Subject: Small AC servo motor for our feed axes

Hello,

We build small machine tools and need a brushless AC servo motor for feed and handling axes, 600 a year. It should cost us about 450 euros.

It must give 0.4 Nm continuously and 1.4 Nm at peak, up to 8,000 rpm both ways, in air at 40 °C. Our drive supplies at most 300 Hz, 5 A crest and a 420 V DC link. It expects about 350 V crest between lines from the motor at 8,000 rpm. It reads a two-pole resolver (7 V, 10 kHz) and a PTC thermistor. Slow feeds must be smooth: cogging below 0.01 Nm peak to peak.

The motor is a 55 mm frame. Motors sit side by side at 62 mm pitch, with 155 mm behind the mounting face and 35 mm above the body, plugs included. Please stay under 1.8 kg.

The machine side is fixed: spigot 40 j6, 2.5 high; four M5 screws on a 63 circle, put in from the motor's side; shaft 9 j6 x 20 with a 3 x 3 x 12 key and an M3 thread in its end. Belts pull 150 N sideways at the middle of the shaft end, and couplings push 50 N inward. Bearings should last 10,000 hours at top speed. Our workshop must be able to change them without undoing any wiring.

Cables are ready-made, with M23 x 1 plugs, six-pole for power and twelve-pole for feedback. The plugs are 26 mm across and 60 mm long, and leave toward the shaft end through an opening in the mounting plate. People lean on cables, so each connector must take 50 N at the plug's end.

There is coolant splash and oil mist, so we need IP64. All outside metal of the body and connectors must be earthed.

Regards,
Machine design

The designer's answer:

**What the axis asks**

0.4 Nm at 8,000 rpm is 335 W. The belt pulls 10 mm in front of the mounting face. The 300 Hz limit, the heat of the winding and the need to draw the rotor out whole shape most of the motor.

**Torque within 300 Hz**

1. *Four poles.* They need 267 Hz at 8,000 rpm; six would need 400 Hz. Two poles would double the flux behind the slots. With four, half a pole's flux, 0.27 mWb, crosses 4.6 x 40 mm of iron at about 1.5 T. Two would ask for 3 T, which the steel can't carry.

2. *Twelve slots and six full-pitch coils.* Each phase has two coils of 120 turns. At 1,000 rpm it gives 0.54 mWb x 240 x 209 rad/s x 0.94 = 25.5 V crest, or 44 V between lines and 352 V at top speed. That is 0.51 Nm per ampere rms, so 0.4 Nm takes 0.8 A before drag. The flux is an estimate to be tested.

3. *Stepped magnets for smooth feeds.* A skewed stack would twist every slot and its lining. Instead, two rows of four magnets stand 7.5° apart, half a period of the cogging that comes 24 times a turn. The magnets' width and crown deal with the 12-a-turn part. The step costs about 1 % of the voltage.

4. *Magnets in pockets.* Ribs milled in the shaft's 23 mm hub space them. At top speed each pulls outward with 0.0066 kg x 0.010 m x (838 rad/s)² = 46 N, so an aramid and epoxy band holds them, at about 5 MPa of several hundred. It is 25.2 across in a 26 bore: a 0.4 mm running gap.

**Getting heat out of a 55 mm body**

5. *Aluminium body shrunk on the stator.* A steel main housing would add about 0.55 kg and bring the motor to 2.1 kg. The stack is ground to 49.08 for a 49 bore, 0.06 to 0.10 tight. From 20 to 120 °C the aluminium outgrows it by 49 x 11e-6 x 100 = 0.054 mm. The last 0.006 mm still grips with roughly 20 Nm, against 1.4 Nm, but settling surfaces can use it up.

6. *Extrusion, not die casting.* The bores need machining either way. A casting die of, say, 30,000 euros over three years' motors adds 17 euros each, so the price aim decides for sawn extrusion.

7. *PET slot insulation.* Copper loss at 0.8 A is 3 x 10 ohms x 0.8² = 19 W cold, and about 26 W hot. The winding should reach about 105 °C, to be tested. A 120 °C thermistor on the end turns warns the drive before PET's 130 °C.

**A rotor that comes out whole**

8. *Bearings.* A 6002 in the flange locates the shaft and a 6900 slides at the rear. The 6900 is 22 across and passes the stator's bore; the next size with a 10 mm bore, the 6000, is 26 across and doesn't. A wave washer behind it takes up heat growth, 90 x 11e-6 x 80 K = 0.08 mm.

9. *Bearing loads.* The front bearing carries 150 x 114 / 90.3 = 189 N and the rear one 39 N. The rear one decides, because the washer adds up to 70 N along the shaft: 0.56 x 39 + 1.63 x 70 = 136 N. With its 2.7 kN rating that gives (2,700 / 136)³ x 10⁶ / 480,000 = 16,000 h.

10. *Shaft.* It is C45. At the 8.6 mm undercut by the mounting face, bending is 1,500 Nmm / 62 mm³ = 24 MPa, and 1.4 Nm adds 11 MPa of shear. The seal runs at 6 m/s on its own hardened 14 mm track, which the 15 mm bearing passes without touching.

11. *Resolver behind the rear bearing.* Between bearing and winding, its angle could be set only with the motor open. Here the rear plate comes off, the stator turns in its bore and three clamps lock it.

**Two plugs on a narrow back**

12. *Angled connectors on top.* Receptacles on the rear plate would bring the motor to 159 mm. Upright ones with 60 mm plugs would break the 35 mm limit. One behind the other, the front block would stop the rear plug. So two blocks stand 14 mm to either side and 33 mm apart lengthwise, each over the leads that it takes. The plugs pass with 2 mm between them.

13. *Blind screw holes.* Under the power block the bore narrows from 49 to 44, so that 4.9 mm deep holes stay closed with about 0.8 mm of wall.

14. *Seal and earth in one joint.* Under plate, blocks and receptacles, a bare land 0.4 mm high stands inside a 0.5 mm gasket. It sets the squeeze at 20 % and carries the earth. O-rings seal the two housing registers.

**Making 600 a year**

- Main housing: 6063 extrusion, sawn, bored, milled and tapped. One 49 bore takes both stack and flange.
- Flange and rear housing: 6061 square bar, turned from both sides, then milled.
- Angle blocks: milled 6061. Rear plate: laser-cut, stepped and countersunk.
- Laminations: 48,000 a year justify a progressive die. The stack is welded, then ground.
- Slot liners, wedges and phase barriers: PET sheet, die-cut and formed hot.
- Shaft: turned, milled, hardened under the seal and ground.
- Balance rings: brass, turned. Resolver spacer: stainless, turned.
- Bearing retainer and resolver clamps: laser-cut. Gaskets: cut from nitrile sheet.
- Bought: magnets, wire, bearings, seals, resolver, thermistor, connectors, key, screws.

**Leads**

- Three phase leads of 0.34 mm² and an earth lead go to the power insert, whose earth pin leads by 2 mm.
- Six resolver and two thermistor leads go to the feedback insert.
- Nylon bushes line the holes. Each lead has 50 mm to spare, so contacts are crimped outside the motor.

**Assembly and service**

1. Line the slots, draw in the first three coils, set the barriers, draw in the other three, tape and impregnate.
2. Shrink the housing on at 160 °C. Fit the rear housing and plug in the thermistor.
3. Build the rotor with both bearings, retainer and flange.
4. Lower it in between the centres of a press, so that the magnets can't pull the band onto the teeth.
5. Fit the resolver with its nut and clamps.
6. Fit earth lug, blocks, contacts and receptacles.
7. Set the resolver's angle, lock it and close the rear plate; fit seal and key.

For a bearing change, the rear plate, the resolver's nut and the flange screws come off and the rotor leaves forward.

**Check against the brief**

- 0.4 Nm continuous: missed at top speed. 0.8 A x 0.51 Nm/A = 0.41 Nm leaves only 0.01 Nm for drag. That is 0.01 Nm x 838 rad/s = 8 W, and seal, bearings and iron together take more. The continuous current at which the shaft itself gives 0.4 Nm has still to be worked out, and the model doesn't have it. Before release the drag must be measured and the heat test run at that current, which takes the winding beyond the estimated 105 °C but must leave it below the thermistor's 120 °C.
- 1.4 Nm peak: missed at top speed. The estimated 3.1 A rms, 4.4 A crest, as the teeth saturate, wants 352 V + 1.73 x 10 ohms x 4.4 A = 428 V even cold; the link has 420 V. Fewer turns must be worked out within 5 A crest, and the buyer asked whether the drive takes their lower voltage. At lower speeds: to be tested.
- 8,000 rpm: 267 Hz, met. Link voltage at 0.4 Nm: to be tested, estimated at 380 V.
- 350 V at top speed: 352 V calculated, to be tested.
- Cogging: to be tested, estimated at 0.006 Nm.
- Resolver and thermistor inputs: met, two poles at 7 V, 10 kHz, and a PTC.
- Pitch: met, 55.1 of 62 mm over the rating label.
- Length: met, 139 of 155 mm. Height: met, 30.4 of 35 mm over the plugs.
- Mass: met, about 1.5 of 1.8 kg.
- Flange, shaft end and plugs: met. Behind each lug, 31 mm of room takes an M5 x 25.
- Belt pull: met. Tripled for the notch, the undercut's stresses make 3 x √(24² + 3 x 11²) = 92 MPa; C45 stands about 250 MPa. Inward push: open, see below. Bearing life: met by calculation, 16,000 h; grease life is to be tested.
- Bearing change without undoing wiring: met, but it needs a press with centres to guide the rotor.
- 50 N at a plug's end: met, about 130 N on each of two M2.5 foot screws, whose thread holds over 1,000 N. The 1.5 mm ledge under each head sees about 100 MPa; 6061 yields at 240 MPa.
- IP64 and earthing: to be tested.
- 450 euros: not costed, which must be done before release. Extrusion, laser-cut small parts and straight slots serve it.

Weak spots that stay open:

- The shrink fit is nearly used up at 120 °C. A tighter one, or a locking pin, which the model lacks, must be worked out.
- The washer gives 30 to 70 N, so a 50 N push can move the shaft back through the front bearing's play. If the buyer's axes can't bear that, this bearing needs less play.
- The resolver must be set again after a bearing change. Whether the workshop can do so, and has the press, is to be asked.
- The thermistor only signals; the drive must act on it, which the buyer has yet to confirm.

design.py (build123d, millimetres) builds the pieces and their assembly, and ends with product, the parts list, where each made piece names the folder of its shop programs. Its other words: bodies: what moves as one, the first standing still; joins: how the copies of a body hold; joints: a tree, each at 0 in the pose drawn; flexible: thin and springy; cables: drawn only; order: each copy with the way it comes from, and how far; show: about six seconds of the product at work; stands: false if it is held, hung or bolted down; mounted: what a wall, door or bench holds; part_of: the larger machine; yearly: how many are made in a year; spec: the ratings, loads, sizes and flows of such a product; drives: what moves each axis; tolerances: datums, sizes and fits that matter, by piece. Part 1 of 2:

FILE: design.py
"""Brushless AC servo motor, 55 mm frame: four poles, resolver, 0.4 Nm, 8,000 rpm.

X runs along the shaft from the rear face to the flange. Stations (X_...) are measured from the rear face;
places across the motor are (y, z) from the shaft's axis, and angles turn from +Y toward +Z.
"""
import math

from build123d import *


# ---- Body
FRAME = 55
AXIS_Z = FRAME / 2
X_REAR, X_MAIN, X_FLANGE, X_FACE = 5, 31.5, 126, 139  # where rear housing, main housing and flange begin; mounting face
REAR_L, MAIN_L, FLANGE_L = X_MAIN - X_REAR, X_FLANGE - X_MAIN, X_FACE - X_FLANGE
EDGE = 0.2  # broken edge on each side of a seam
LEAD_IN = 0.5
MAIN_CORNER, PLATE_R = 0.4, 1
REAR_ROUND, FLANGE_ROUND = 76.4, 73  # diameters to which the corners are turned off
PLATE_T = 4.6
PLATE_SCREW = (24.3, 14.5)  # one of four in a pinwheel
GASKET_T, GASKET_GAP = 0.5, 0.4  # free and squeezed; fitted greased, so that four small screws can squeeze them
# A bare land, GASKET_GAP high, stands inside each gasket: the screws draw metal onto metal, which sets the squeeze and carries the earth
PLATE_LAND_D, BLOCK_LAND_D, LAND_PLAY = 47.6, 21, 0.4
RELIEF_R, RELIEF_L, LUG_T = 4.5, 26, 8  # room for the mounting screws: floor radius, length in the main housing, lug left on the flange
STICKER_D, STICKER_AT, FILM_T = 15, (131.3, -2), 0.1
LABEL, X_LABEL = (44, 28), 66  # rating label on the far side

# ---- Servo flange (spigot 40 j6, four M5 on a 63 circle) and shaft end to IEC 60072 (9 j6 x 20)
BOLT_CIRCLE, BOLT_HOLE = 63, 5.8
SPIGOT_D, SPIGOT_H, SPIGOT_BORE = 40, 2.5, 30
SPIGOT_SINK = 1  # the floor inside the spigot lies behind the shaft's shoulder, clear of a hub that is drawn home
END_D, END_L = 9, 20
KEY_W, KEY_L, KEYWAY_W, KEYWAY_DEPTH = 3, 12, 2.98, 1.8  # DIN 6885 A, tight in a P9 keyway

# ---- Screws: thread -> pitch, clearance hole, head diameter, hexagon socket
SCREWS = {2.5: (0.45, 2.9, 4.5, 2), 3: (0.5, 3.4, 5.5, 2.5)}
SMALL, LARGE = 2.5, 3
SUNK_HEAD, CHEESE_HEAD = 5.6, (4.5, 1.8)  # ISO 10642 and ISO 7048, M2.5
SHORT_SCREW_L, SPRING_WASHER = 6, (5, 0.6)  # under the foot screws' heads: diameter, thickness
COUNTERBORE_D, COUNTERBORE_DEPTH = 6, 3.3
# Tapped holes as (thread, thread depth, drilled depth)
HOUSING_TAP, PLATE_TAP, FOOT_TAP = (LARGE, 8, 10), (SMALL, 6, 7.5), (SMALL, 4.2, 4.9)  # the foot screws' holes are blind, with a flat floor
CLAMP_TAP, EARTH_TAP, SHAFT_TAP = (SMALL, 5.5, 6.8), (LARGE, 6.5, 8), (LARGE, 9, 12)
FLANGE_SCREW, REAR_SCREW = (23.5, 14.5), (18.5, 23)  # one of four each
FLANGE_DOWEL, REAR_DOWEL, DOWEL_D, DOWEL_L = (-14.5, -23.5), (14.5, -23.5), 3, 8  # clock the ends on the main housing
DOWEL_DEPTH, DOWEL_PILOT, DOWEL_PILOT_DEPTH, DOWEL_TIGHT, DOWEL_SLIP = 4.5, 2.8, 5.5, 2.98, 3.1

# ---- Bores and registers
STATOR_D, REAR_BORE = 49, 48
NECK_BORE = 44  # under both blocks, where the wall takes the foot screws
REGISTER_L, REGISTER_PLAY, REAR_BORE_L = 5, 0.05, 6
ORING_CORD, GROOVE_W, GROOVE_DEPTH, GROOVE_AT = 1.5, 2, 1.15, 1.5  # the groove begins GROOVE_AT from the joint face
FRONT_BEARING, REAR_BEARING = (15, 32, 9), (10, 22, 6)  # 6002-2Z and 6900-2Z, C3: bore, outside, width. The rear one passes the stator's bore
NIP = 0.2  # the front outer ring stands proud of its seat, so that the retainer clamps it on the flange's shoulder
X_FRONT_BEARING, X_REAR_BEARING = X_FLANGE - REGISTER_L - NIP, 32
RETAINER_D, RETAINER_BORE, RETAINER_T, RETAINER_SCREWS = 47, 29, 2.5, 19.5  # the screws' distance from the axis
SEAT_TIGHT, SEAT_SLIDE = 0.01, 0.02  # the mean grip of a k5 seat in an inner ring; the rear outer ring slides
SHAFT_CLIP, CLIP_PLAY = (14.3, 1), 0.1  # DIN 471 15 x 1: groove diameter, thickness. It backs up the inner ring's press fit
SHOULDER_BORE, SEAL_STOP_BORE, SEAL_STOP_T = 28.5, 20, 1
SEAL_D, SEAL_W, SEAL_PRESS, X_SEAL = 22, 4, 0.2, 133.5  # the room behind the seal is packed with grease
TRACK_D, X_TRACK = 14, 132.3  # the seal's track, which the bearing passes without touching
TRACK_LEAD, TRACK_LEAD_ANGLE = 1, 30  # lead-in for the lip, to ISO 6194
SEAL_LAND = (X_SEAL + 0.2, X_SEAL + SEAL_W - 0.5)  # the shaft is hardened here, where the lip runs at 6 m/s
BOSS_D, X_BOSS, WALL_BORE = 28, 39, 17  # rear bearing boss, and the hole in the wall behind it
WAVE_OD, WAVE_ID, WAVE_T, WAVE_GAP, WAVE_PRESS = 21.5, 17, 0.3, 1, 0.2

# ---- Stator: 12 slots, 6 full-pitch coils of 120 turns in two tiers, star, 44 V a 1,000 rpm
X_STACK, SHEETS, SHEET_T = 63, 80, 0.5
STACK_L = SHEETS * SHEET_T
X_MID = X_STACK + STACK_L / 2
STATOR_BORE, SHRINK = 26, 0.08  # on the ground stack; the fit stays tight up to the thermistor's trip
SLOTS, TOOTH_W, SLOT_OPENING = 12, 3.2, 1.8
SLOT_PITCH = 360 / SLOTS
SLOT_MOUTH, SLOT_FLOOR, SLOT_MOUTH_R = 13.9, 19.9, 0.3  # a pear-shaped slot between parallel teeth; mouth and floor from the axis
FLANK = math.radians(SLOT_PITCH / 2)
SLOT_CENTRE = (SLOT_FLOOR + TOOTH_W / 2) / (1 + math.sin(FLANK))
SLOT_R = SLOT_FLOOR - SLOT_CENTRE
WELD_NOTCH_D, WELD_NOTCH_AT, WELD_NOTCHES = 3, 25.3, 4
LINER_T, LINER_L = 0.25, 44
WEDGE_R = 0.3  # inside its two folds; the wedge is a cap whose legs lap the liner's by 2
COIL_SPAN = 3 * SLOT_PITCH  # degrees between a coil's slots
# End turns, from the stack's middle: the legs are formed to their tier by FORMED_AT, and cross from ARCH_AT on.
# Over its enamel the wire fills 52 % of a slot and 57 % of an end turn
FORMED_AT, ARCH_AT, TURNS_R = 24.5, 25.5, 1
TURNS_IN, BARRIER_R, TURNS_OUT = 14.1, 17.4, 20.65  # the barrier is a sleeve between the tiers, of that inner radius
FIRST_TIER = (BARRIER_R + LINER_T, TURNS_OUT, 10.5, 32.5)  # radii, half the angle that a leg takes, far face
SECOND_TIER = (TURNS_IN, BARRIER_R, 11.5, 32)
BARRIER_W = 9.5  # from FORMED_AT, so that it stands out beyond both tiers
TAPE_W, TAPE_T = 9, 0.35  # two laps round the first tier, 1 from the earthed housing
BEAD_HALF, BEAD_L = 4, 6  # thermistor and star point, tucked between the first tier's coils: half their angle, length

# ---- Rotor
# Loaf-shaped magnets lie in pockets of the shaft. Their width and crown cancel the cogging of 12 a turn, and the step between
# their two rows that of 24 a turn: 0.006 Nm from peak to peak is left, and 2 % of ripple at rated torque
POLES, MAGNET_W, MAGNET_L, MAGNET_D, CROWN_R, ROW_STEP = 4, 14.5, 19.9, 24.6, 10.5, SLOT_PITCH / 4
HUB_D, POCKET_FLOOR, POCKET_W = 23, 8.3, MAGNET_W + 0.1  # the floor's distance from the axis
RUN_OUT_W, RUN_OUT_D = 2.2, 16  # grooves for the cutter, at both ends of each row
RING_BORE, RING_W = 17.5, 6
BAND_D, BAND_L = 25.2, 2 * MAGNET_L
PRESS, BOND = 0.03, 0.03  # interference on the diameter; glue line
FRONT_SHOULDER_D, REAR_SHOULDER_D = 17, 12.5
UNDERCUT_W, UNDERCUT_DEPTH, SHAFT_CHAMFER = 1.1, 0.2, 0.3  # run-out for wheel or tool at a shoulder
X_TAIL, TAIL_THREAD, TAIL_PITCH, THREAD_RELIEF = 5.8, 6, 1, (4.4, 2)  # relief: diameter, width
X_TIP = X_FACE + END_L

# ---- Resolver, size 15
X_RESOLVER, RESOLVER_L, RESOLVER_RIM_L = 12.5, 16, 5
RESOLVER_D, RESOLVER_BODY_D, RESOLVER_GAP_D, RESOLVER_ROTOR_D, RESOLVER_BORE = 36.8, 33.5, 20.6, 20, 9.52
X_WALL = X_RESOLVER + RESOLVER_L
X_RIM = X_WALL - RESOLVER_RIM_L
X_FLOOR = X_RIM + 0.3  # each clamp bridges the floor from the ledge of its niche to the rim, so it still bites on a rim that is 0.2 off
NICHE_D, NICHE_AT = 9, 20.3
PILOT_D, RESOLVER_SEAT_D = RESOLVER_D + 0.04, 9.5
SPACER_D, SPACER_BORE, SPACER_L = 13, 10.05, X_REAR_BEARING - X_WALL
NUT_AF, NUT_H, NUT_FLANGE = 10, 6, (14.2, 1.1)  # DIN 6923 M6
CLAMP_AT, CLAMP_NOSE, CLAMP_HEEL, CLAMP_W, CLAMP_T, CLAMP_R, CLAMP_HOLE = 21, 4, 2.7, 7, 2, 1.5, 2.7

# ---- Angle blocks and M23 receptacles (flange 25 square, holes on a 19.8 square, coupling thread M23 x 1)
BLOCK, BLOCK_H, BLOCK_CHAMFER, FOOT_T = 25, 29.5, 3, 1.5
SCREW_SQUARE, FLUTE_R, FOOT_HOLE = 19.8, 2.6, 2.7
PAD_T, PAD_R = 4, 2  # the square pad that carries the receptacle
FOOT_GASKET_R = 0.5  # its corners stand out under the foot's
SOCKET_Z = BLOCK_H - BLOCK / 2
SIGNAL_BLOCK, POWER_BLOCK = (18, 14), (51, -14)  # (x, y)
WELL_D, WELL_DEPTH, PASSAGE_D, RECESS_D, RECESS_DEPTH = 18, 24.5, 12, 19, 2.5  # wire way
SOCKET_T, NECK_D, SOCKET_L, SLEEVE_D, SLEEVE_PITCH, SLEEVE_L = 2.5, 20.4, 20, 23, 1, 10
SHELL_BORE, SHELL_TAIL, INSERT_L, SHELL_KEY, INSERT_GRIP = 16, 2.2, 10, (1.5, 1), 0.06
SIGNAL_PIN, POWER_PIN = (1, 18, 2), (2, 9.5, 4)  # diameter, length, crimp barrel
EARTH_PIN = (2, 11.5, 4)  # makes first and breaks last
CHAMBER_D, CHAMBER_END, SILO_D, INSERT_NOSE = 3.2, 7, 3.6, (14.8, 19)  # each power contact lies deep in a chamber and a silo of its own
EARTH_SPRING_W, EARTH_SPRING_T, EARTH_SPRING_PRESS = 1.5, 0.25, 0.2  # from the earth contact to the shell
POWER_PINS = [(4.6, 60 * k) for k in range(6)]  # (radius, angle)
EARTH_PLACE = POWER_PINS[3]
SIGNAL_PINS = [(5, 90 + 40 * k) for k in range(9)] + [(2, 30 + 120 * k) for k in range(3)]
LEAD_HOLE_D, LEAD_HOLE_DEPTH, SIGNAL_HOLE, POWER_HOLE = 10, 14, (18, 10.5), (48.5, -11.5)  # under the blocks
BUSH_L, BUSH_WALL, BARB_BITE, BARB_L, BARBS = 6, 0.4, 0.25, 1, (1, 2.5)  # barbed bushes line the lead holes and passages
SENSOR_HOLE_D, SENSOR_HOLE_AT = 2.5, (20.6, 54)  # through the bearing wall, at (radius, angle)
PLUG, PLUG_AT, PLUG_PITCH = (6, 4, 7), 18, 1.5  # the thermistor's socket on the bearing wall: size along x, y and z, and its y
EARTH_AT, LUG_D, LUG_SHEET, LUG_REACH, LUG_H = (54.5, -18.5), 6, 0.6, 4.6, 6
EARTH_SCREW_L, LOCK_WASHER_T, LOCK_TEETH = 6, 0.4, 9

UP, DOWN = (Align.CENTER, Align.CENTER, Align.MIN), (Align.CENTER, Align.CENTER, Align.MAX)


def polar(radius, angle):
    return radius * math.cos(math.radians(angle)), radius * math.sin(math.radians(angle))


def pinwheel(y, z):
    """A place and its three images, a quarter turn apart."""
    return [(y, z), (-z, y), (-y, -z), (z, -y)]


def foot_screws(x, y):
    return [(x + dx, y + dy) for dx, dy in pinwheel(SCREW_SQUARE / 2, SCREW_SQUARE / 2)]


def facing(x, way, places=((0, 0),)):
    """Places (y, z) on a face at x that looks forward (way 1) or back (way -1)."""
    return [Location((x, y, z), (0, 90 * way, 0)) for y, z in places]


def on_top(start, places):
    """Places (x, y) on the top of a housing that begins at that station."""
    return [Location((x - start, y, FRAME / 2)) for x, y in places]


def half_section(outline):
    """A sketch to revolve about X, from (x, diameter) corners."""
    with BuildSketch() as sketch:
        with BuildLine():
            Polyline([(x, d / 2) for x, d in outline], close=True)
        make_face()
    return sketch.sketch


def drill(d, depth):
    Cylinder(d / 2, depth, align=DOWN, mode=Mode.SUBTRACT)


def tap(thread, thread_depth, drill_depth):
    drill(thread - SCREWS[thread][0], drill_depth)
    drill(thread, thread_depth)


def corner_cuts(plane, centre, radius):
    """Four open corners, each with a round floor about (centre, centre)."""
    size = 4 * radius
    with BuildSketch(plane) as sketch:
        with Locations(pinwheel(centre - radius + size / 2, centre - radius + size / 2)):
            RectangleRounded(size, size, radius)
    return sketch.sketch


def register(x, way, bore):
    """Outline of a register that stands on the face at x, with its O-ring groove and lead-in."""
    d, root = bore - REGISTER_PLAY, bore - 2 * GROOVE_DEPTH
    steps = [(0, d), (GROOVE_AT, d), (GROOVE_AT, root), (GROOVE_AT + GROOVE_W, root), (GROOVE_AT + GROOVE_W, d), (REGISTER_L - LEAD_IN, d), (REGISTER_L, d - 2 * LEAD_IN)]
    return [(x + way * along, across) for along, across in steps]


def end_edges(part):
    ends = part.faces().sort_by(Axis.X)
    return ends[0].outer_wire().edges() + ends[-1].outer_wire().edges()


BOLT_OFFSET = BOLT_CIRCLE / 2 / math.sqrt(2)
CLAMP_ANGLES = (0, 120, 240)


# ---------------------------------------------------------------- housings and covers
def make_main_housing():
    shoulder, undercut = X_STACK - X_MAIN, STATOR_D + 2 * UNDERCUT_DEPTH
    with BuildPart() as housing:
        with BuildSketch(Plane.YZ) as section:
            Rectangle(FRAME, FRAME)
            chamfer(section.vertices(), MAIN_CORNER)
        extrude(amount=MAIN_L)
        chamfer(end_edges(housing), EDGE)
        # From the back: bore for the rear register, neck, shoulder, stator bore
        revolve(half_section([(0, 0), (0, REAR_BORE + 2 * LEAD_IN), (2 * LEAD_IN, REAR_BORE), (REAR_BORE_L, REAR_BORE), (REAR_BORE_L, NECK_BORE), (shoulder - LEAD_IN, NECK_BORE),
                              (shoulder, NECK_BORE + 2 * LEAD_IN), (shoulder, undercut), (shoulder + UNDERCUT_W, undercut), (shoulder + UNDERCUT_W, STATOR_D),
                              (MAIN_L - 2 * LEAD_IN, STATOR_D), (MAIN_L, STATOR_D + 2 * LEAD_IN), (MAIN_L, 0)]), Axis.X, mode=Mode.SUBTRACT)
        extrude(corner_cuts(Plane.YZ.offset(MAIN_L), BOLT_OFFSET, RELIEF_R), amount=-RELIEF_L, mode=Mode.SUBTRACT)
        with Locations(facing(MAIN_L, 1, pinwheel(*FLANGE_SCREW)) + facing(0, -1, pinwheel(*REAR_SCREW))):
            tap(*HOUSING_TAP)
        with Locations(facing(MAIN_L, 1, [FLANGE_DOWEL]) + facing(0, -1, [REAR_DOWEL])):
            drill(DOWEL_PILOT, DOWEL_PILOT_DEPTH)
            drill(DOWEL_TIGHT, DOWEL_DEPTH)
        # Seat of the power block
        with Locations(on_top(X_MAIN, foot_screws(*POWER_BLOCK))):
            tap(*FOOT_TAP)
        with Locations(on_top(X_MAIN, [POWER_HOLE])):
            drill(LEAD_HOLE_D, LEAD_HOLE_DEPTH)
        with Locations(on_top(X_MAIN, [EARTH_AT])):
            tap(*EARTH_TAP)
    return housing.part


def make_front_flange():
    bearing, seal = X_FRONT_BEARING - X_FLANGE, X_SEAL - X_FLANGE
    _, seat, width = FRONT_BEARING
    floor, nose = FLANGE_L - SPIGOT_SINK, FLANGE_L + SPIGOT_H
    with BuildPart() as flange:
        with BuildSketch(Plane.YZ):
            Rectangle(FRAME, FRAME)
            Circle(FLANGE_ROUND / 2, mode=Mode.INTERSECT)
        extrude(amount=FLANGE_L)
        chamfer(end_edges(flange), EDGE)
        revolve(half_section([(0, 0), *register(0, -1, STATOR_D), (-REGISTER_L, 0)]), Axis.X)
        revolve(half_section([(FLANGE_L, 0), (FLANGE_L, SPIGOT_D), (nose - LEAD_IN, SPIGOT_D), (nose, SPIGOT_D - 2 * LEAD_IN), (nose, 0)]), Axis.X)
        # From the inside out: bearing seat, shoulder, seal stop, seal seat, recess
        revolve(half_section([(-REGISTER_L, 0), (-REGISTER_L, seat + 2 * LEAD_IN), (LEAD_IN - REGISTER_L, seat), (bearing + width, seat), (bearing + width, SHOULDER_BORE),
                              (seal - SEAL_STOP_T, SHOULDER_BORE), (seal - SEAL_STOP_T, SEAL_STOP_BORE), (seal, SEAL_STOP_BORE), (seal, SEAL_D), (floor - LEAD_IN, SEAL_D),
                              (floor, SEAL_D + LEAD_IN), (floor, SPIGOT_BORE), (nose, SPIGOT_BORE), (nose, 0)]), Axis.X, mode=Mode.SUBTRACT)
        with Locations(facing(-REGISTER_L, -1, pinwheel(RETAINER_SCREWS, 0))):
            tap(*PLATE_TAP)
        extrude(corner_cuts(Plane.YZ, BOLT_OFFSET, RELIEF_R), amount=FLANGE_L - LUG_T, mode=Mode.SUBTRACT)
        with Locations(facing(FLANGE_L, 1, pinwheel(BOLT_OFFSET, BOLT_OFFSET))):
            drill(BOLT_HOLE, FLANGE_L)
        with Locations(facing(FLANGE_L, 1, pinwheel(*FLANGE_SCREW))):
            drill(SCREWS[LARGE][1], FLANGE_L)
            drill(COUNTERBORE_D, COUNTERBORE_DEPTH)
        with Locations(facing(0, -1, [FLANGE_DOWEL])):
            drill(DOWEL_SLIP, DOWEL_DEPTH)
    return flange.part


def make_bearing_retainer():
    with BuildPart() as retainer:
        add(ring(RETAINER_BORE, RETAINER_D, RETAINER_T))
        with Locations([(x, y, RETAINER_T) for x, y in pinwheel(RETAINER_SCREWS, 0)]):
            CounterSinkHole(SCREWS[SMALL][1] / 2, SUNK_HEAD / 2, counter_sink_angle=90)
    return retainer.part


def make_rear_housing():
    ledge, floor, wall, nose = (x - X_REAR for x in (X_RIM, X_FLOOR, X_WALL, X_BOSS))
    spring, seat = X_REAR_BEARING - WAVE_GAP - X_REAR, REAR_BEARING[1] + SEAT_SLIDE
    with BuildPart() as housing:
        with BuildSketch(Plane.YZ):
            Rectangle(FRAME, FRAME)
            Circle(REAR_ROUND / 2, mode=Mode.INTERSECT)
        extrude(amount=REAR_L)
        chamfer(end_edges(housing), EDGE)
        revolve(half_section([(REAR_L, 0), *register(REAR_L, 1, REAR_BORE), (REAR_L + REGISTER_L, BOSS_D), (nose - LEAD_IN, BOSS_D), (nose, BOSS_D - 2 * LEAD_IN), (nose, 0)]), Axis.X)
        # From the back: resolver room, floor, resolver pilot, wall, bearing seat
        revolve(half_section([(0, 0), (0, NECK_BORE), (floor, NECK_BORE), (floor, PILOT_D + LEAD_IN), (floor + LEAD_IN, PILOT_D),
                              (wall, PILOT_D), (wall, WALL_BORE), (spring, WALL_BORE), (spring, seat), (nose - LEAD_IN, seat), (nose, seat + 2 * LEAD_IN), (nose, 0)]), Axis.X, mode=Mode.SUBTRACT)
        with Locations(facing(0, -1, [polar(NICHE_AT, a) for a in CLAMP_ANGLES])):
            drill(NICHE_D, ledge)
        with Locations(facing(0, -1, pinwheel(*REAR_SCREW))):
            drill(SCREWS[LARGE][1], REAR_L)
            drill(COUNTERBORE_D, COUNTERBORE_DEPTH)
        with Locations(facing(0, -1, pinwheel(*PLATE_SCREW))):
            tap(*PLATE_TAP)
        with Locations(facing(ledge, -1, [polar(CLAMP_AT, a) for a in CLAMP_ANGLES])):
            tap(*CLAMP_TAP)
        with Locations(facing(floor, -1, [polar(*SENSOR_HOLE_AT)])):
            drill(SENSOR_HOLE_D, nose - floor)
        with Locations(facing(REAR_L, 1, [REAR_DOWEL])):
            drill(DOWEL_SLIP, DOWEL_DEPTH)
        # Seat of the signal block
        with Locations(on_top(X_REAR, foot_screws(*SIGNAL_BLOCK))):
            tap(*FOOT_TAP)
        with Locations(on_top(X_REAR, [SIGNAL_HOLE])):
            drill(LEAD_HOLE_D, LEAD_HOLE_DEPTH)
    return housing.part


def make_rear_plate():
    """Its outer face is on top, with X and Y along the motor's -Y and Z."""
    with BuildPart() as plate:
        with BuildSketch():
            RectangleRounded(FRAME, FRAME, PLATE_R)
        extrude(amount=PLATE_T)
        chamfer(plate.edges().group_by(Axis.Z)[-1], EDGE)
        Cylinder(PLATE_LAND_D / 2, GASKET_GAP, align=DOWN)
        with Locations([(-y, z, PLATE_T) for y, z in pinwheel(*PLATE_SCREW)]):
            CounterSinkHole(SCREWS[SMALL][1] / 2, SUNK_HEAD / 2, counter_sink_angle=90)
    return plate.part


def make_plate_gasket():
    with BuildPart() as gasket:
        with BuildSketch():
            RectangleRounded(FRAME - 2 * EDGE, FRAME - 2 * EDGE, 2 * PLATE_R)
            Circle((PLATE_LAND_D + LAND_PLAY) / 2, mode=Mode.SUBTRACT)
            with Locations([(-y, z) for y, z in pinwheel(*PLATE_SCREW)]):
                Circle(SCREWS[SMALL][1] / 2, mode=Mode.SUBTRACT)
        extrude(amount=GASKET_T)
    return gasket.part


def make_angle_block():
    """Stands on its foot; the receptacle looks along +X."""
    front = BLOCK / 2 + PAD_T
    with BuildPart() as block:
        with BuildSketch():
            RectangleRounded(BLOCK, BLOCK, FLUTE_R)
        extrude(amount=FOOT_T)
        with Locations((0, 0, FOOT_T)):
            Box(BLOCK, BLOCK, BLOCK_H - FOOT_T, align=UP)
        chamfer(block.edges().group_by(Axis.Z)[-1].sort_by(Axis.X)[:3], BLOCK_CHAMFER)
        extrude(corner_cuts(Plane.XY.offset(FOOT_T), SCREW_SQUARE / 2, FLUTE_R), amount=BLOCK_H, mode=Mode.SUBTRACT)
        with BuildSketch(Plane.YZ.offset(BLOCK / 2)):
            with Locations((0, SOCKET_Z)):
                RectangleRounded(BLOCK, BLOCK, PAD_R)
        extrude(amount=PAD_T)
        with BuildSketch(Plane.XY.offset(BLOCK_H - BLOCK)):  # the front flutes run round into the pad
            with Locations((SCREW_SQUARE / 2, 0)):
                Rectangle(FLUTE_R, SCREW_SQUARE, align=(Align.MIN, Align.CENTER))
            with Locations(foot_screws(0, 0)):
                Circle(FLUTE_R, mode=Mode.SUBTRACT)
        extrude(amount=BLOCK)
        with Locations([(x, y, FOOT_T) for x, y in foot_screws(0, 0)]):
            drill(FOOT_HOLE, FOOT_T)
        Cylinder(BLOCK_LAND_D / 2, GASKET_GAP, align=DOWN)
        with Locations((0, 0, WELL_DEPTH)):
            drill(WELL_D, BLOCK_H)
        with Locations(facing(front + GASKET_GAP, 1, [(0, SOCKET_Z)])):
            Cylinder(BLOCK_LAND_D / 2, GASKET_GAP, align=DOWN)
            drill(PASSAGE_D, front + GASKET_GAP)
            drill(RECESS_D, RECESS_DEPTH + GASKET_GAP)
        with Locations(facing(front, 1, foot_screws(0, SOCKET_Z))):  # tapped through: the pad is too thin for blind threads
            drill(SMALL, PAD_T + FLUTE_R)
    return block.part


def make_block_gasket(corner):
    """Lies under a block or under a receptacle, round the block's land."""
    with BuildPart() as gasket:
        with BuildSketch():
            RectangleRounded(BLOCK, BLOCK, corner)
            Circle((BLOCK_LAND_D + LAND_PLAY) / 2, mode=Mode.SUBTRACT)
            with GridLocations(SCREW_SQUARE, SCREW_SQUARE, 2, 2):
                Circle(FOOT_HOLE / 2, mode=Mode.SUBTRACT)
        extrude(amount=GASKET_T)
    return gasket.part


def make_sticker():
    with BuildPart() as sticker:
        Cylinder(STICKER_D / 2, FILM_T, align=UP)
    return sticker.part


def make_rating_label():
    with BuildPart() as label:
        with BuildSketch():
            RectangleRounded(*LABEL, 2)
        extrude(amount=FILM_T)
    return label.part


# ---------------------------------------------------------------- stator (axis along Z, slot 1 toward +X)
def slot_side(radius, inset=0):
    """Half the slot's width at that distance from the axis, beside a parallel tooth."""
    return radius * math.tan(FLANK) - (TOOTH_W / 2 + inset) / math.cos(FLANK)


def waist(inset=0):
    """Where a slot's straight flank meets its round floor."""
    return SLOT_CENTRE - (SLOT_R - inset) * math.sin(FLANK), (SLOT_R - inset) * math.cos(FLANK)


def slot_section(mouth, inset=0, lap=0, corner=SLOT_MOUTH_R):
    """The room inside a lining of that thickness; lap is a second lining, up to the waist."""
    side = [(mouth, slot_side(mouth, inset + lap)), *([waist(inset + lap)] if lap else []), waist(inset)]
    other = [(x, -y) for x, y in side]
    with BuildSketch() as slot:
        with BuildLine():
            Polyline(side[::-1] + other)
            ThreePointArc(other[-1], (SLOT_FLOOR - inset, 0), side[-1])
        make_face()
        if corner:
            fillet(slot.vertices().group_by(Axis.X)[0], corner)
    return slot.sketch


WELD_NOTCH_ANGLES = [SLOT_PITCH / 2 + 360 / WELD_NOTCHES * k for k in range(WELD_NOTCHES)]


def make_lamination():
    slot = slot_section(SLOT_MOUTH)
    with BuildPart() as lamination:
        with BuildSketch():
            Circle((STATOR_D + SHRINK) / 2)
            Circle(STATOR_BORE / 2, mode=Mode.SUBTRACT)
            with PolarLocations(0, SLOTS):
                add(slot, mode=Mode.SUBTRACT)
            with PolarLocations(SLOT_MOUTH, SLOTS):
                Rectangle(2 * SLOT_OPENING, SLOT_OPENING, mode=Mode.SUBTRACT)
            with Locations([polar(WELD_NOTCH_AT, a) for a in WELD_NOTCH_ANGLES]):
                Circle(WELD_NOTCH_D / 2, mode=Mode.SUBTRACT)
        extrude(amount=SHEET_T)
    return lamination.part


LINER_LEG = (waist()[0] - SLOT_MOUTH - SLOT_MOUTH_R) / math.cos(FLANK)  # down to the tooth's tip
WEDGE_FOLD = 90 - SLOT_PITCH / 2
WEDGE_SETBACK = (WEDGE_R + LINER_T) * math.tan(math.radians(WEDGE_FOLD / 2))
WEDGE_BACK = 2 * (slot_side(SLOT_MOUTH, LINER_T) - WEDGE_SETBACK)
WEDGE_LEG = (waist(LINER_T)[0] - SLOT_MOUTH) / math.cos(FLANK) - WEDGE_SETBACK  # up to the waist


def make_slot_liner():
    """A folded channel along X that lies on its back, which is the slot's floor."""
    with BuildPart() as liner:
        with BuildSketch(Plane.YZ):
            with BuildLine():
                back = CenterArc((0, SLOT_R), SLOT_R - LINER_T / 2, 180 - SLOT_PITCH / 2, 180 + SLOT_PITCH)
                Line(back @ 0 - (back % 0) * LINER_LEG, back @ 0)
                Line(back @ 1, back @ 1 + (back % 1) * LINER_LEG)
            trace(line_width=LINER_T)
        extrude(amount=LINER_L / 2, both=True)
    return liner.part


def make_slot_wedge():
    """A folded cap along X. Its back lies on the tooth tips, and its legs inside the liner's."""
    with BuildPart() as wedge:
        with BuildSketch(Plane.YZ):
            with BuildLine():
                fold = CenterArc((WEDGE_BACK / 2, WEDGE_R + LINER_T), WEDGE_R + LINER_T / 2, -90, WEDGE_FOLD)
                Line(fold @ 1, fold @ 1 + (fold % 1) * WEDGE_LEG)
                mirror(about=Plane.YZ)
                Line((-WEDGE_BACK / 2, LINER_T / 2), fold @ 0)
            trace(line_width=LINER_T)
        extrude(amount=LINER_L / 2, both=True)
    return wedge.part


def sector(inner, outer, half):
    with BuildSketch() as sketch:
        with BuildLine():
            arcs = [CenterArc((0, 0), radius, -half, 2 * half) for radius in (inner, outer)]
            for end in (0, 1):
                Line(arcs[0] @ end, arcs[1] @ end)
        make_face()
    return sketch.sketch


def make_coil(tier):
    """Two slot sides and their end turns, about the stack's middle. The first tier is formed outward and the second inward."""
    inner, outer, knuckle, far = tier  # the turns are one solid
    mouth, legs = SLOT_MOUTH + LINER_T, [Rotation(0, 0, way * COIL_SPAN / 2) for way in (1, -1)]
    side, cuff, formed = slot_section(mouth, LINER_T, LINER_T), slot_section(mouth, LINER_T, corner=0), sector(inner, outer, knuckle)
    arch = sector(inner, outer, COIL_SPAN / 2 + knuckle)
    with BuildPart() as coil:
        extrude(Pos(Z=ARCH_AT) * arch, amount=far - ARCH_AT, dir=(0, 0, 1))
        fillet(coil.edges().group_by(Axis.Z)[-1], TURNS_R)
        for leg in legs:
            extrude(leg * Pos(Z=FORMED_AT) * formed, amount=ARCH_AT - FORMED_AT, dir=(0, 0, 1))
            loft([leg * Pos(Z=LINER_L / 2) * cuff, leg * Pos(Z=FORMED_AT) * formed], ruled=True)
            extrude(leg * side, amount=LINER_L / 2, dir=(0, 0, 1))
        mirror(about=Plane.XY)
    return coil.part


def make_phase_barrier():
    """A strip rolled to a sleeve, which lies between the tiers wherever they cross."""
    return ring(2 * BARRIER_R, 2 * (BARRIER_R + LINER_T), BARRIER_W)  # the lap of its ends is left out


def make_end_turn_tape():
    return ring(2 * TURNS_OUT, 2 * (TURNS_OUT + TAPE_T), TAPE_W)


def make_bead():
    """The shrunk sleeve over the thermistor, or over the star point, as it lies between barrier and tape."""
    section = sector(*FIRST_TIER[:2], BEAD_HALF)
    with BuildPart() as bead:
        extrude(section, amount=BEAD_L, dir=(0, 0, 1))
        fillet(bead.edges().filter_by(Axis.Z), TURNS_R / 2)
    return bead.part


def make_thermistor_socket():
    """Open toward -Z; one corner of its mouth is filled, as a key."""
    with BuildPart() as socket:
        Box(*PLUG, align=UP)
        add(make_thermistor_plug(0.1), mode=Mode.SUBTRACT)
    return socket.part


def make_thermistor_plug(play=0):
    x, y, z = PLUG
    with BuildPart() as plug:
        with BuildSketch() as nose:
            Rectangle(x - 1.6 + play, y - 1.6 + play)
            chamfer(nose.vertices().group_by(Axis.X)[0].sort_by(Axis.Y)[0], 0.6)
        extrude(amount=z / 2 + play)
        Box(x - 0.6, y, z / 2, align=DOWN)
    return plug.part


def make_lead_sleeve():
    """Lines the passage through the bearing wall."""
    return ring(SENSOR_HOLE_D - 0.5, SENSOR_HOLE_D - 0.05, X_MAIN + REGISTER_L - X_FLOOR)


def make_earth_lug():
    with BuildPart() as lug:
        with BuildSketch():
            Circle(LUG_D / 2)
            with Locations((-LUG_REACH / 2, 0)):
                Rectangle(LUG_REACH, LUG_D / 2.5)
            Circle(SCREWS[LARGE][1] / 2, mode=Mode.SUBTRACT)
        extrude(amount=LUG_SHEET)
        with Locations((-LUG_REACH, 0)):
            Cylinder(LUG_D / 4.5, LUG_H, align=UP)
    return lug.part


# ---------------------------------------------------------------- rotor
# The shaft from each end up to its hub, as (end of the step, diameter, ground). The rings' seats are knurled, because brass outgrows a smooth fit when it is hot
X_HUB_END = X_STACK + STACK_L
TAIL_STEPS = [(X_RESOLVER + THREAD_RELIEF[1], TAIL_THREAD, False), (X_WALL + LEAD_IN, RESOLVER_SEAT_D, True), (X_REAR_BEARING + REAR_BEARING[2], REAR_BEARING[0] + SEAT_TIGHT, True),
              (X_STACK - RING_W, REAR_SHOULDER_D, False), (X_STACK, RING_BORE + PRESS, False)]
NOSE_STEPS = [(X_FACE, END_D, True), (X_TRACK, TRACK_D, True), (X_FRONT_BEARING, FRONT_BEARING[0] + SEAT_TIGHT, True),
              (X_HUB_END + RING_W, FRONT_SHOULDER_D, False), (X_HUB_END, RING_BORE + PRESS, False)]
X_SHAFT_CLIP = X_FRONT_BEARING + FRONT_BEARING[2]
X_KEY = X_FACE + END_L / 2
# Grooves as (start, width, diameter): thread relief, retaining ring, a run-out at each ground shoulder, and the cutter's
TAIL_GROOVES = [(TAIL_STEPS[0][0] - THREAD_RELIEF[1], THREAD_RELIEF[1], THREAD_RELIEF[0])] + [(x - UNDERCUT_W, UNDERCUT_W, d - 2 * UNDERCUT_DEPTH) for x, d, ground in TAIL_STEPS if ground]
NOSE_GROOVES = [(X_SHAFT_CLIP, SHAFT_CLIP[1] + CLIP_PLAY, SHAFT_CLIP[0])] + [(x, UNDERCUT_W, d - 2 * UNDERCUT_DEPTH) for x, d, ground in NOSE_STEPS if ground]
HUB_GROOVES = [(x, RUN_OUT_W, RUN_OUT_D) for x in (X_STACK - RUN_OUT_W, X_MID - RUN_OUT_W / 2, X_HUB_END)]
ROWS = [(0, 1), (ROW_STEP, -1)]  # the front and the rear row of magnets: angle of its first pocket, and its way from the stack's middle
TAIL_CENTRE, TIP_CENTRE = 2.2, 3.6  # mouths of the 60 degree centre holes


def centre_depth(mouth):
    return mouth / 2 / math.tan(math.radians(30))


def stepped(x, way, steps):
    """Outline of shaft steps from the end at x, each with its lead-in."""
    outline, before = [], 0
    for end, d, _ in steps:
        lead = min(SHAFT_CHAMFER, (d - before) / 2) if before else (TAIL_PITCH * 0.65 if d == TAIL_THREAD else LEAD_IN)
        lead, angle = (TRACK_LEAD, TRACK_LEAD_ANGLE) if d == TRACK_D else (lead, 45)
        outline += [(x, d - 2 * lead), (x + way * lead / math.tan(math.radians(angle)), d), (end, d)]
        x, before = end, d
    return outline + [(x, HUB_D)]


def make_shaft():
    """Its origin is the motor's: on the axis, in the rear face."""
    outline = stepped(X_TAIL, 1, TAIL_STEPS) + stepped(X_TIP, -1, NOSE_STEPS)[::-1]
    outline = [p for p, q in zip(outline, [(0, 0)] + outline) if math.dist(p, q) > 1e-6]
    with BuildPart() as shaft:
        revolve(half_section([(X_TAIL + centre_depth(TAIL_CENTRE), 0), (X_TAIL, TAIL_CENTRE), *outline, (X_TIP, TIP_CENTRE), (X_TIP - centre_depth(TIP_CENTRE), 0)]), Axis.X)
        for x, width, d in TAIL_GROOVES + NOSE_GROOVES + HUB_GROOVES:
            revolve(half_section([(x, d), (x + width, d), (x + width, 2 * HUB_D), (x, 2 * HUB_D)]), Axis.X, mode=Mode.SUBTRACT)
        for angle, way in ROWS:  # the ribs between the pockets space the magnets
            with BuildSketch(Plane.YZ.offset(X_MID)):
                with PolarLocations(POCKET_FLOOR, POLES, angle):
                    Rectangle(HUB_D, POCKET_W, align=(Align.MIN, Align.CENTER))
            extrude(amount=way * STACK_L / 2, mode=Mode.SUBTRACT)
        with BuildSketch(Plane.XY.offset(END_D / 2)):
            with Locations((X_KEY, 0)):
                SlotOverall(KEY_L, KEYWAY_W)
        extrude(amount=-KEYWAY_DEPTH, mode=Mode.SUBTRACT)
        with Locations(facing(X_TIP, 1)):  # DIN 332 D, to draw a coupling on
            tap(*SHAFT_TAP)
    return shaft.part


def make_key():
    with BuildPart() as key:
        with BuildSketch():
            SlotOverall(KEY_L, KEY_W)
        extrude(amount=KEY_W)
    return key.part


def ring(bore, outside, width, bore_chamfer=0, outer_chamfer=0):
    """A plain ring that stands on Z = 0."""
    with BuildPart() as part:
        with BuildSketch():
            Circle(outside / 2)
            Circle(bore / 2, mode=Mode.SUBTRACT)
        extrude(amount=width)
        for d, size in ((bore, bore_chamfer), (outside, outer_chamfer)):
            if size:
                chamfer(part.edges().filter_by(GeomType.CIRCLE).filter_by(lambda e: abs(2 * e.radius - d) < 1e-6), size)
    return part.part


def make_balance_ring():
    return ring(RING_BORE, HUB_D, RING_W, SHAFT_CHAMFER, SHAFT_CHAMFER)


def loaf(floor, width, crown):
    """A magnet's section, toward +X from the rotor's axis."""
    with BuildSketch() as section:
        with Locations((MAGNET_D / 2 - CROWN_R, 0)):
            Circle(crown)
        with Locations((floor, 0)):
            Rectangle(MAGNET_D, width, align=(Align.MIN, Align.CENTER), mode=Mode.INTERSECT)
    return section.sketch


def make_magnet():
    section = loaf(POCKET_FLOOR + BOND, MAGNET_W, CROWN_R)
    with BuildPart() as magnet:
        extrude(section, amount=MAGNET_L, dir=(0, 0, 1))
    return magnet.part


def make_magnet_band():
    """About the stack's middle. Its resin fills the room beside the crowns."""
    room = loaf(POCKET_FLOOR, POCKET_W, CROWN_R + BOND / 2)
    with BuildPart() as band:
        for angle, way in ROWS:
            with BuildSketch():
                Circle(BAND_D / 2)
                Circle(HUB_D / 2 + BOND, mode=Mode.SUBTRACT)
                with PolarLocations(0, POLES, angle):
                    add(room, mode=Mode.SUBTRACT)
            extrude(amount=way * BAND_L / 2)
    return band.part


# ---------------------------------------------------------------- bearings, seals and resolver
def raceway(bore, outside, width, play, mode):
    """The round that the balls sweep."""
    with Locations((0, 0, width / 2)):
        Torus((bore + outside) / 4, 0.29 * (outside - bore) / 2 + play, mode=mode)


def make_inner_ring(bore, outside, width):
    with BuildPart() as inner:
        add(ring(bore, bore + 0.32 * (outside - bore), width, bore_chamfer=0.3))
        raceway(bore, outside, width, 0.03, Mode.SUBTRACT)
    return inner.part


def make_outer_ring(bore, outside, width):
    # Its row of balls and its two shields, which lie below its faces, are one solid with it
    with BuildPart() as outer:
        add(ring(bore + 0.35 * (outside - bore), outside, width, outer_chamfer=0.3))
        raceway(bore, outside, width, 0, Mode.ADD)
        with Locations(Location((0, 0, width)), Location((0, 0, 0), (180, 0, 0))):
            drill(bore + 0.72 * (outside - bore), 0.3)
    return outer.part


def make_retaining_ring(groove, thickness, back, lug):
    """As it sits in its groove. back and lug are its radial widths."""
    r, gap = groove / 2, groove / 8  # the ring's taper toward its eyes is left out
    with BuildPart() as clip:
        with BuildSketch():
            Circle(r + back)
            Circle(r, mode=Mode.SUBTRACT)
            eyes = [polar(r + lug / 2 + 0.1, way * math.degrees((gap + lug) / (groove + lug))) for way in (1, -1)]
            with Locations(eyes):
                Circle(lug / 2)
                Circle(lug / 4.5, mode=Mode.SUBTRACT)
            Rectangle(groove, gap, align=(Align.MIN, Align.CENTER), mode=Mode.SUBTRACT)
        extrude(amount=thickness)
    return clip.part


def make_wave_washer():
    """Three waves, as fitted: drawn WAVE_PRESS higher than its gap. It gives 30 to 70 N over the gap's tolerance."""
    rise = WAVE_GAP + WAVE_PRESS - WAVE_T
    rims = [Edge.make_spline([Vector(*polar(d / 2, a), rise * math.sin(math.radians(1.5 * a)) ** 2) for a in range(0, 360, 10)], periodic=True) for d in (WAVE_ID, WAVE_OD)]
    with BuildPart() as washer:
        add(Solid.extrude(Face.make_surface_from_curves(*rims), (0, 0, WAVE_T)))
    return washer.part


def make_shaft_seal():
    """The lip points inward, along -X."""
    shaft, rim = TRACK_D, SEAL_D + SEAL_PRESS  # its steel case and garter spring are one solid with the rubber
    with BuildPart() as seal:
        revolve(half_section([(0.4, rim), (SEAL_W, rim), (SEAL_W, shaft + 1), (SEAL_W - 1.6, shaft + 1), (1.1, shaft - 0.3), (0.5, shaft + 1), (0.5, shaft + 3),
                              (SEAL_W - 1.2, shaft + 3), (SEAL_W - 1.2, SEAL_D - 2.6), (0, SEAL_D - 2.6), (0, SEAL_D - 0.6)]), Axis.X)
    return seal.part


def make_o_ring(bore):
    with BuildPart() as o_ring:
        Torus((bore + ORING_CORD) / 2, ORING_CORD / 2)
    return o_ring.part


def make_resolver_stator():
    rim = RESOLVER_L - RESOLVER_RIM_L
    with BuildPart() as stator:
        revolve(half_section([(0, RESOLVER_GAP_D), (0, RESOLVER_BODY_D - 1), (0.5, RESOLVER_BODY_D), (rim, RESOLVER_BODY_D), (rim, RESOLVER_D),
                              (RESOLVER_L - 0.4, RESOLVER_D), (RESOLVER_L, RESOLVER_D - 0.8), (RESOLVER_L, RESOLVER_GAP_D)]), Axis.X)
    return stator.part


def make_resolver_rotor():
    """Rotary transformer and pole stack on one sleeve."""
    sleeve, d = SPACER_D + 1, RESOLVER_ROTOR_D
    with BuildPart() as rotor:
        revolve(half_section([(0, RESOLVER_BORE), (0, sleeve), (1, sleeve), (1, d), (6, d), (6, d - 3), (8.5, d - 3), (8.5, d), (RESOLVER_L - 1, d),
                              (RESOLVER_L - 1, sleeve), (RESOLVER_L, sleeve), (RESOLVER_L, RESOLVER_BORE)]), Axis.X)
    return rotor.part


def make_resolver_spacer():
    return ring(SPACER_BORE, SPACER_D, SPACER_L, SHAFT_CHAMFER)


def make_resolver_clamp():
    """The nose, toward -X, bears on the resolver's rim, and the heel on the housing's ledge."""
    with BuildPart() as clamp:
        with BuildSketch():
            with Locations(((CLAMP_HEEL - CLAMP_NOSE) / 2, 0)):
                RectangleRounded(CLAMP_HEEL + CLAMP_NOSE, CLAMP_W, CLAMP_R)
            Circle(CLAMP_HOLE / 2, mode=Mode.SUBTRACT)
        extrude(amount=CLAMP_T)
    return clamp.part


# ---------------------------------------------------------------- receptacles (axis along Z, Y up, flange on Z = 0)
def make_receptacle_flange():
    with BuildPart() as flange:
        with BuildSketch():
            RectangleRounded(BLOCK, BLOCK, FLUTE_R)
            Circle(RECESS_D / 2 - 0.1, mode=Mode.SUBTRACT)
            with GridLocations(SCREW_SQUARE, SCREW_SQUARE, 2, 2):
                Circle(FOOT_HOLE / 2, mode=Mode.SUBTRACT)
        extrude(amount=SOCKET_T)
        chamfer([edge for face in flange.faces().filter_by(Axis.Z) for edge in face.outer_wire().edges()], 2 * EDGE)
    return flange.part


def make_receptacle_shell():
    with BuildPart() as shell:
        with Locations((0, 0, -SHELL_TAIL)):
            Cylinder(RECESS_D / 2 - 0.1, SHELL_TAIL + SOCKET_T, align=UP)
        with Locations((0, 0, SOCKET_T)):
            Cylinder(NECK_D / 2, SOCKET_L - SOCKET_T, align=UP)
        with Locations((0, 0, SOCKET_L)):
            drill(SHELL_BORE - 1, SOCKET_L + SHELL_TAIL)
            drill(NECK_D - 2, SOCKET_L - INSERT_L - 1)
        with Locations((0, 0, INSERT_L)):
            drill(SHELL_BORE, INSERT_L + SHELL_TAIL)
        with Locations((0, SHELL_BORE / 2, -SHELL_TAIL)):  # the key that clocks insert and plug
            Box(SHELL_KEY[0], 2 * SHELL_KEY[1], SOCKET_L + SHELL_TAIL - 1, align=UP)
    return shell.part


def make_receptacle_ring():
    """The plug's coupling nut runs on its M23 x 1 thread."""
    return ring(NECK_D, SLEEVE_D, SLEEVE_L, outer_chamfer=0.6)


def insert_section(d, pins, hole):
    with BuildSketch() as section:
        Circle(d / 2)
        with Locations((0, SHELL_BORE / 2)):
            Rectangle(SHELL_KEY[0] + 0.1, 2 * SHELL_KEY[1] + 0.1, mode=Mode.SUBTRACT)
        with Locations([polar(*pin) for pin in pins]):
            Circle(hole / 2, mode=Mode.SUBTRACT)
    return section.sketch


def make_signal_insert():
    with BuildPart() as insert:
        extrude(insert_section(SHELL_BORE + INSERT_GRIP, SIGNAL_PINS, SIGNAL_PIN[0] - INSERT_GRIP), amount=INSERT_L)
    return insert.part


def make_power_insert():
    """Chambers, a web that holds the pins, and silos: 7 or more along the plastic from a phase to any other metal."""
    body, (nose, end) = SHELL_BORE + INSERT_GRIP, INSERT_NOSE
    with BuildPart() as insert:
        for d, hole, z0, z1 in ((body, CHAMBER_D, -SHELL_TAIL, CHAMBER_END), (body, POWER_PIN[0] - INSERT_GRIP, CHAMBER_END, INSERT_L), (nose, SILO_D, INSERT_L, end)):
            extrude(Pos(Z=z0) * insert_section(d, POWER_PINS, hole), amount=z1 - z0)
        with Locations(Location((*polar(*EARTH_PLACE), CHAMBER_END), EARTH_PLACE[1])):  # slot for the earth spring
            Box(SHELL_BORE / 2, EARTH_SPRING_W + 0.5, SOCKET_L, align=(Align.MIN, Align.CENTER, Align.MAX), mode=Mode.SUBTRACT)
    return insert.part


def make_bush(hole):
    """Keeps the leads off the hole's edges; its collar stops on Z = 0."""
    with BuildPart() as bush:
        Cylinder(hole / 2, BUSH_L, align=DOWN)
        chamfer(bush.edges().sort_by(Axis.Z)[0], BUSH_WALL / 2)
        with Locations([(0, 0, -depth) for depth in BARBS]):
            Cone(hole / 2, (hole + BARB_BITE) / 2, BARB_L, align=DOWN)
        Cylinder(hole / 2 + BUSH_WALL, BUSH_WALL, align=UP)
        Cylinder(hole / 2 - BUSH_WALL, 2 * BUSH_L, mode=Mode.SUBTRACT)
    return bush.part


def make_contact(d, length, barrel):
    """A pin with its crimp barrel, whose shoulder stops in the insert."""
    with BuildPart() as contact:
        Cylinder(d / 2, length, align=UP)
        fillet(contact.edges().sort_by(Axis.Z)[-1], 0.4 * d)
        Cylinder(d / 2 + 0.3, barrel, align=DOWN)
    return contact.part

def make_earth_spring():
    """A collar on the earth contact's barrel, with a tongue toward +X that is drawn EARTH_SPRING_PRESS into the shell."""
    d, _, barrel = EARTH_PIN
    root, tip, t = d / 2 + 0.3, SHELL_BORE / 2 - EARTH_PLACE[0] + EARTH_SPRING_PRESS - EARTH_SPRING_T, EARTH_SPRING_T
    tongue = [(root, 0), (root, -barrel / 2), (tip, -2 * barrel), (tip - 2 * t, -2 * barrel - 1)]
    with BuildPart() as spring:
        with BuildSketch(Plane.XZ):
            Polygon(*tongue, *[(x + t, z) for x, z in tongue[::-1]], align=None)
        extrude(amount=EARTH_SPRING_W / 2, both=True)
        Cylinder(root + t, barrel / 2, align=DOWN)
        drill(2 * root, barrel)
    return spring.part


# ---------------------------------------------------------------- fasteners
def hex_socket(top, across, depth):
    with BuildSketch(Plane.XY.offset(top)) as socket:
        RegularPolygon(across / 2, 6, major_radius=False)
    extrude(socket.sketch, amount=-depth, mode=Mode.SUBTRACT)


def make_cap_screw(thread, length):
    _, _, head, across = SCREWS[thread]
    with BuildPart() as screw:
        Cylinder(head / 2, thread, align=UP)
        Cylinder(thread / 2, length, align=DOWN)
        chamfer([screw.edges().sort_by(Axis.Z)[k] for k in (0, -1)], thread / 10)
        hex_socket(thread, across, 0.55 * thread)
    return screw.part


def make_sunk_screw(length):
    with BuildPart() as screw:
        Cone(SMALL / 2, SUNK_HEAD / 2, (SUNK_HEAD - SMALL) / 2, align=DOWN)
        Cylinder(SMALL / 2, length, align=DOWN)
        chamfer(screw.edges().sort_by(Axis.Z)[0], SMALL / 10)
        hex_socket(0, 1.5, 1.1)
    return screw.part


def make_cheese_screw(length):
    head, height = CHEESE_HEAD
    with BuildPart() as screw:
        Cylinder(head / 2, height, align=UP)
        fillet(screw.edges().sort_by(Axis.Z)[-1], 0.6 * height)
        Cylinder(SMALL / 2, length, align=DOWN)
        chamfer(screw.edges().sort_by(Axis.Z)[0], SMALL / 10)
        with BuildSketch(Plane.XY.offset(height)):  # cross recess
            with PolarLocations(0, 2, angular_range=180):
                Rectangle(SMALL, SMALL / 4)
        extrude(amount=-0.6 * height, mode=Mode.SUBTRACT)
    return screw.part


def make_foot_screw():
    """Stands on its captive spring washer, which is drawn flat."""
    d, t = SPRING_WASHER
    with BuildPart() as screw:
        with BuildSketch():
            Circle(d / 2)
            Rectangle(d, t / 2, align=(Align.MIN, Align.CENTER), mode=Mode.SUBTRACT)
        extrude(amount=t)
        with Locations((0, 0, t)):
            add(make_cap_screw(SMALL, SHORT_SCREW_L))
    return screw.part


def make_earth_screw():
    """Stands on its captive toothed washer."""
    with BuildPart() as screw:
        with BuildSketch():
            Circle(LUG_D / 2)
            with PolarLocations(LUG_D / 2, LOCK_TEETH):
                Rectangle(4 * LOCK_WASHER_T, LOCK_WASHER_T, mode=Mode.SUBTRACT)
        extrude(amount=LOCK_WASHER_T)
        with Locations((0, 0, LOCK_WASHER_T)):
            add(make_cap_screw(LARGE, EARTH_SCREW_L))
    return screw.part


def make_nut():
    flange, flange_t = NUT_FLANGE  # the serrations under the flange are left plain
    with BuildPart() as nut:
        with BuildSketch():
            RegularPolygon(NUT_AF / 2, 6, major_radius=False)
        extrude(amount=NUT_H)
        Cylinder(flange / 2, flange_t, align=UP)
        Cylinder(TAIL_THREAD / 2, NUT_H, align=UP, mode=Mode.SUBTRACT)
    return nut.part


def make_dowel():
    with BuildPart() as dowel:
        Cylinder(DOWEL_D / 2, DOWEL_L, align=UP)
        chamfer(dowel.edges().filter_by(GeomType.CIRCLE), DOWEL_D / 10)
    return dowel.part


# ---------------------------------------------------------------- places in the motor
def station(x):
    """For a piece that is built along X."""
    return Location((x, 0, AXIS_Z))


def on_axis(x, angle=0, way=1):
    """For a piece that is built along Z: its Z looks forward or back, and its X toward that angle."""
    return Location(Plane((x, 0, AXIS_Z), (0, *polar(1, angle)), (way, 0, 0)))


def in_slot(angle, radius, way):
    """For a strip along X that lies in a slot, with its Z outward (1) or inward (-1)."""
    y, z = polar(radius, angle)
    return Location(Plane((X_MID, y, AXIS_Z + z), (1, 0, 0), (0, way * y, way * z)))


def around(x, way, places):
    return [station(0) * place for place in facing(x, way, places)]


SLOT_ANGLES = [SLOT_PITCH * (k + 0.5) for k in range(SLOTS)]
FIRST_COILS, SECOND_COILS = (120, 0, 240), (300, 180, 60)  # middles of the coils of U, V and W
THERMISTOR_ANGLE, STAR_ANGLE = 300, 60
MAGNETS = [(angle + 360 / POLES * k, way) for angle, way in ROWS for k in range(POLES)]  # poles alternate round a row
X_FIRST, X_SECOND = X_MID - FIRST_TIER[3], X_MID - SECOND_TIER[3]  # rear faces
THERMISTOR_SOCKET = Location((X_MAIN + REGISTER_L + PLUG[0] / 2, PLUG_AT, AXIS_Z))
BLOCKS = [Location((x, y, FRAME + GASKET_GAP)) for x, y in (SIGNAL_BLOCK, POWER_BLOCK)]
SOCKETS = [block * Location(Plane.YZ.offset(BLOCK / 2 + PAD_T + GASKET_GAP)) * Pos(0, SOCKET_Z) for block in BLOCKS]
UNDER = Pos(0, 0, -(GASKET_GAP + GASKET_T) / 2)  # a gasket, squeezed alike from both sides
PLATE = on_axis(X_REAR - GASKET_GAP, 180, -1)
EARTH_CONTACT = SOCKETS[1] * Location((*polar(*EARTH_PLACE), CHAMBER_END), EARTH_PLACE[1])

# ---------------------------------------------------------------- leads
POWER_WIRE, FINE_WIRE = 1.3, 0.8  # 0.34 mm2 and 0.09 mm2 under PTFE; between the coils, their own wire in a sleeve
LEAD_AT = COIL_SPAN / 2 - 5  # a coil's two ends leave it so many degrees from its middle
# Each lead has 50 to spare, folded into its block's well or laced to the end turns, so that it is joined outside the motor; it is drawn taut


def at(x, radius, angle):
    y, z = polar(radius, angle)
    return Vector(x, y, AXIS_Z + z)


def lead(d, colour, corners):
    """A wire along those corners, each rounded to three and a half diameters."""
    ways = [(b - a).normalized() for a, b in zip(corners, corners[1:])]
    points = [(corners[0], ways[0])]
    for corner, before, after in zip(corners[1:], ways, ways[1:]):
        back = 3.5 * d * math.tan(math.radians(before.get_angle(after)) / 2)
        points += [(corner - before * back, before), (corner + after * back, after)]
    points.append((corners[-1], ways[-1]))
    return {"d": d, "finish": f"{colour} plastic", "through": [["frame", [round(v, 2) for v in p], [round(v, 3) for v in way]] for p, way in points]}


def to_pin(x, socket, pin, barrel_end):
    """The last bend, at x inside a block, and the contact's crimp barrel."""
    end = (socket * Pos(*polar(*pin), barrel_end)).position
    return [Vector(x, end.Y, end.Z), end]


def coil_end(middle, way):
    """As (x, radius, angle): the start (way -1) or the finish (1) of the coil with that middle. All six coils are wound and laid the same way round."""
    x, (inner, outer, *_) = (X_FIRST, FIRST_TIER) if middle % 360 in FIRST_COILS else (X_SECOND, SECOND_TIER)
    return x, (inner + outer) / 2, middle + way * LEAD_AT


def behind_the_turns(start, end, x):
    """From one (x, radius, angle) round to another, in the plane at x."""
    count = max(round(abs(end[2] - start[2]) / 30), 1)
    between = [at(x, BARRIER_R + LINER_T, start[2] + (end[2] - start[2]) * k / count) for k in range(1, count)]
    return [at(*start), at(x, *start[1:]), *between, at(x, *end[1:]), at(*end)]


def leads():
    signal, power = SOCKETS
    power_barrel, signal_barrel, wires = CHAMBER_END - POWER_PIN[2], -SIGNAL_PIN[2], []
    # U, V and W each enter their first coil at its start, leave its finish for the start of the opposite coil, and go from that one's finish to the star point.
    # Colour, first coil's middle, pin, the lead's way (y, z) up to the power hole, planes of jumper and tail, and the tail's place (radius, angle) on the splice
    for colour, middle, pin, way, jumper, tail, splice in (("red", 120, 0, [(-9.4, 16.5)], 47.4, 45.5, (18.3, 360 + STAR_ANGLE + 1.5)),
                                                           ("yellow", 180, 1, [], 45.5, 47.4, (19.2, 360 + STAR_ANGLE - 2)),
                                                           ("blue", 240, 4, [(-18, 5), (-14, 14), (-14, 30)], 47.4, 43.8, (20, 360 + STAR_ANGLE + 1.5))):
        start = coil_end(middle, -1)
        bend = start[0] - 3.6 * POWER_WIRE
        wires.append(lead(POWER_WIRE, colour, [at(*start), at(bend, *start[1:]), *[Vector(bend, y, AXIS_Z + z) for y, z in way], *to_pin(bend, power, POWER_PINS[pin], power_barrel)]))
        wires.append(lead(FINE_WIRE, "white", behind_the_turns(coil_end(middle, 1), coil_end(middle + 180, -1), jumper)))
        wires.append(lead(FINE_WIRE, "white", behind_the_turns(coil_end(middle + 180, 1), (X_FIRST, *splice), tail)))
    lug = Vector(EARTH_AT[0] - LUG_REACH, EARTH_AT[1], FRAME + LUG_H)
    wires.append(lead(POWER_WIRE, "green", [lug, *to_pin(lug.X, power, EARTH_PLACE, power_barrel)]))
    # Resolver: excitation, cosine and sine, a pair each
    hole = Vector(*SIGNAL_HOLE, FRAME + 1)
    for k, (colour, pin) in enumerate((("red", 1), ("white", 0), ("black", 2), ("orange", 8), ("yellow", 3), ("blue", 7))):
        top = hole + Vector(1.2 * (k // 2 - 2), 2 * (k % 2))
        root = Vector(top.X, top.Y, AXIS_Z + math.sqrt((RESOLVER_BODY_D / 2) ** 2 - top.Y ** 2))
        wires.append(lead(FINE_WIRE, colour, [root, top, *to_pin(top.X, signal, SIGNAL_PINS[pin], signal_barrel)]))
    # Thermistor: from the end turns to its plug; from the socket through the bearing wall, and up beside the resolver's leads
    (r, angle), rise = SENSOR_HOLE_AT, hole.X + 1.6
    for side, pin in ((1, 4), (-1, 5)):
        pole = THERMISTOR_SOCKET.position + Vector(0, side * PLUG_PITCH / 2)
        bead, passage = (19.4 + side / 2, THERMISTOR_ANGLE), (r + 0.45 * side, angle)
        wires.append(lead(FINE_WIRE, "brown", [at(X_FIRST, *bead), at(pole.X, *bead), pole - Vector(0, 0, 8 + side / 2), pole - Vector(0, 0, PLUG[2] / 2)]))
        turn = at(rise + 0.6 * side, *passage)
        wires.append(lead(FINE_WIRE, "brown", [pole + Vector(0, 0, PLUG[2]), pole + Vector(0, 0, PLUG[2] + 2.5 + side / 2), at(pole.X, *passage), turn,
                                               Vector(turn.X, turn.Y, hole.Z), *to_pin(turn.X, signal, SIGNAL_PINS[pin], signal_barrel)]))
    return wires


if __name__ == "__main__":
    lamination, liner, wedge, barrier = make_lamination(), make_slot_liner(), make_slot_wedge(), make_phase_barrier()
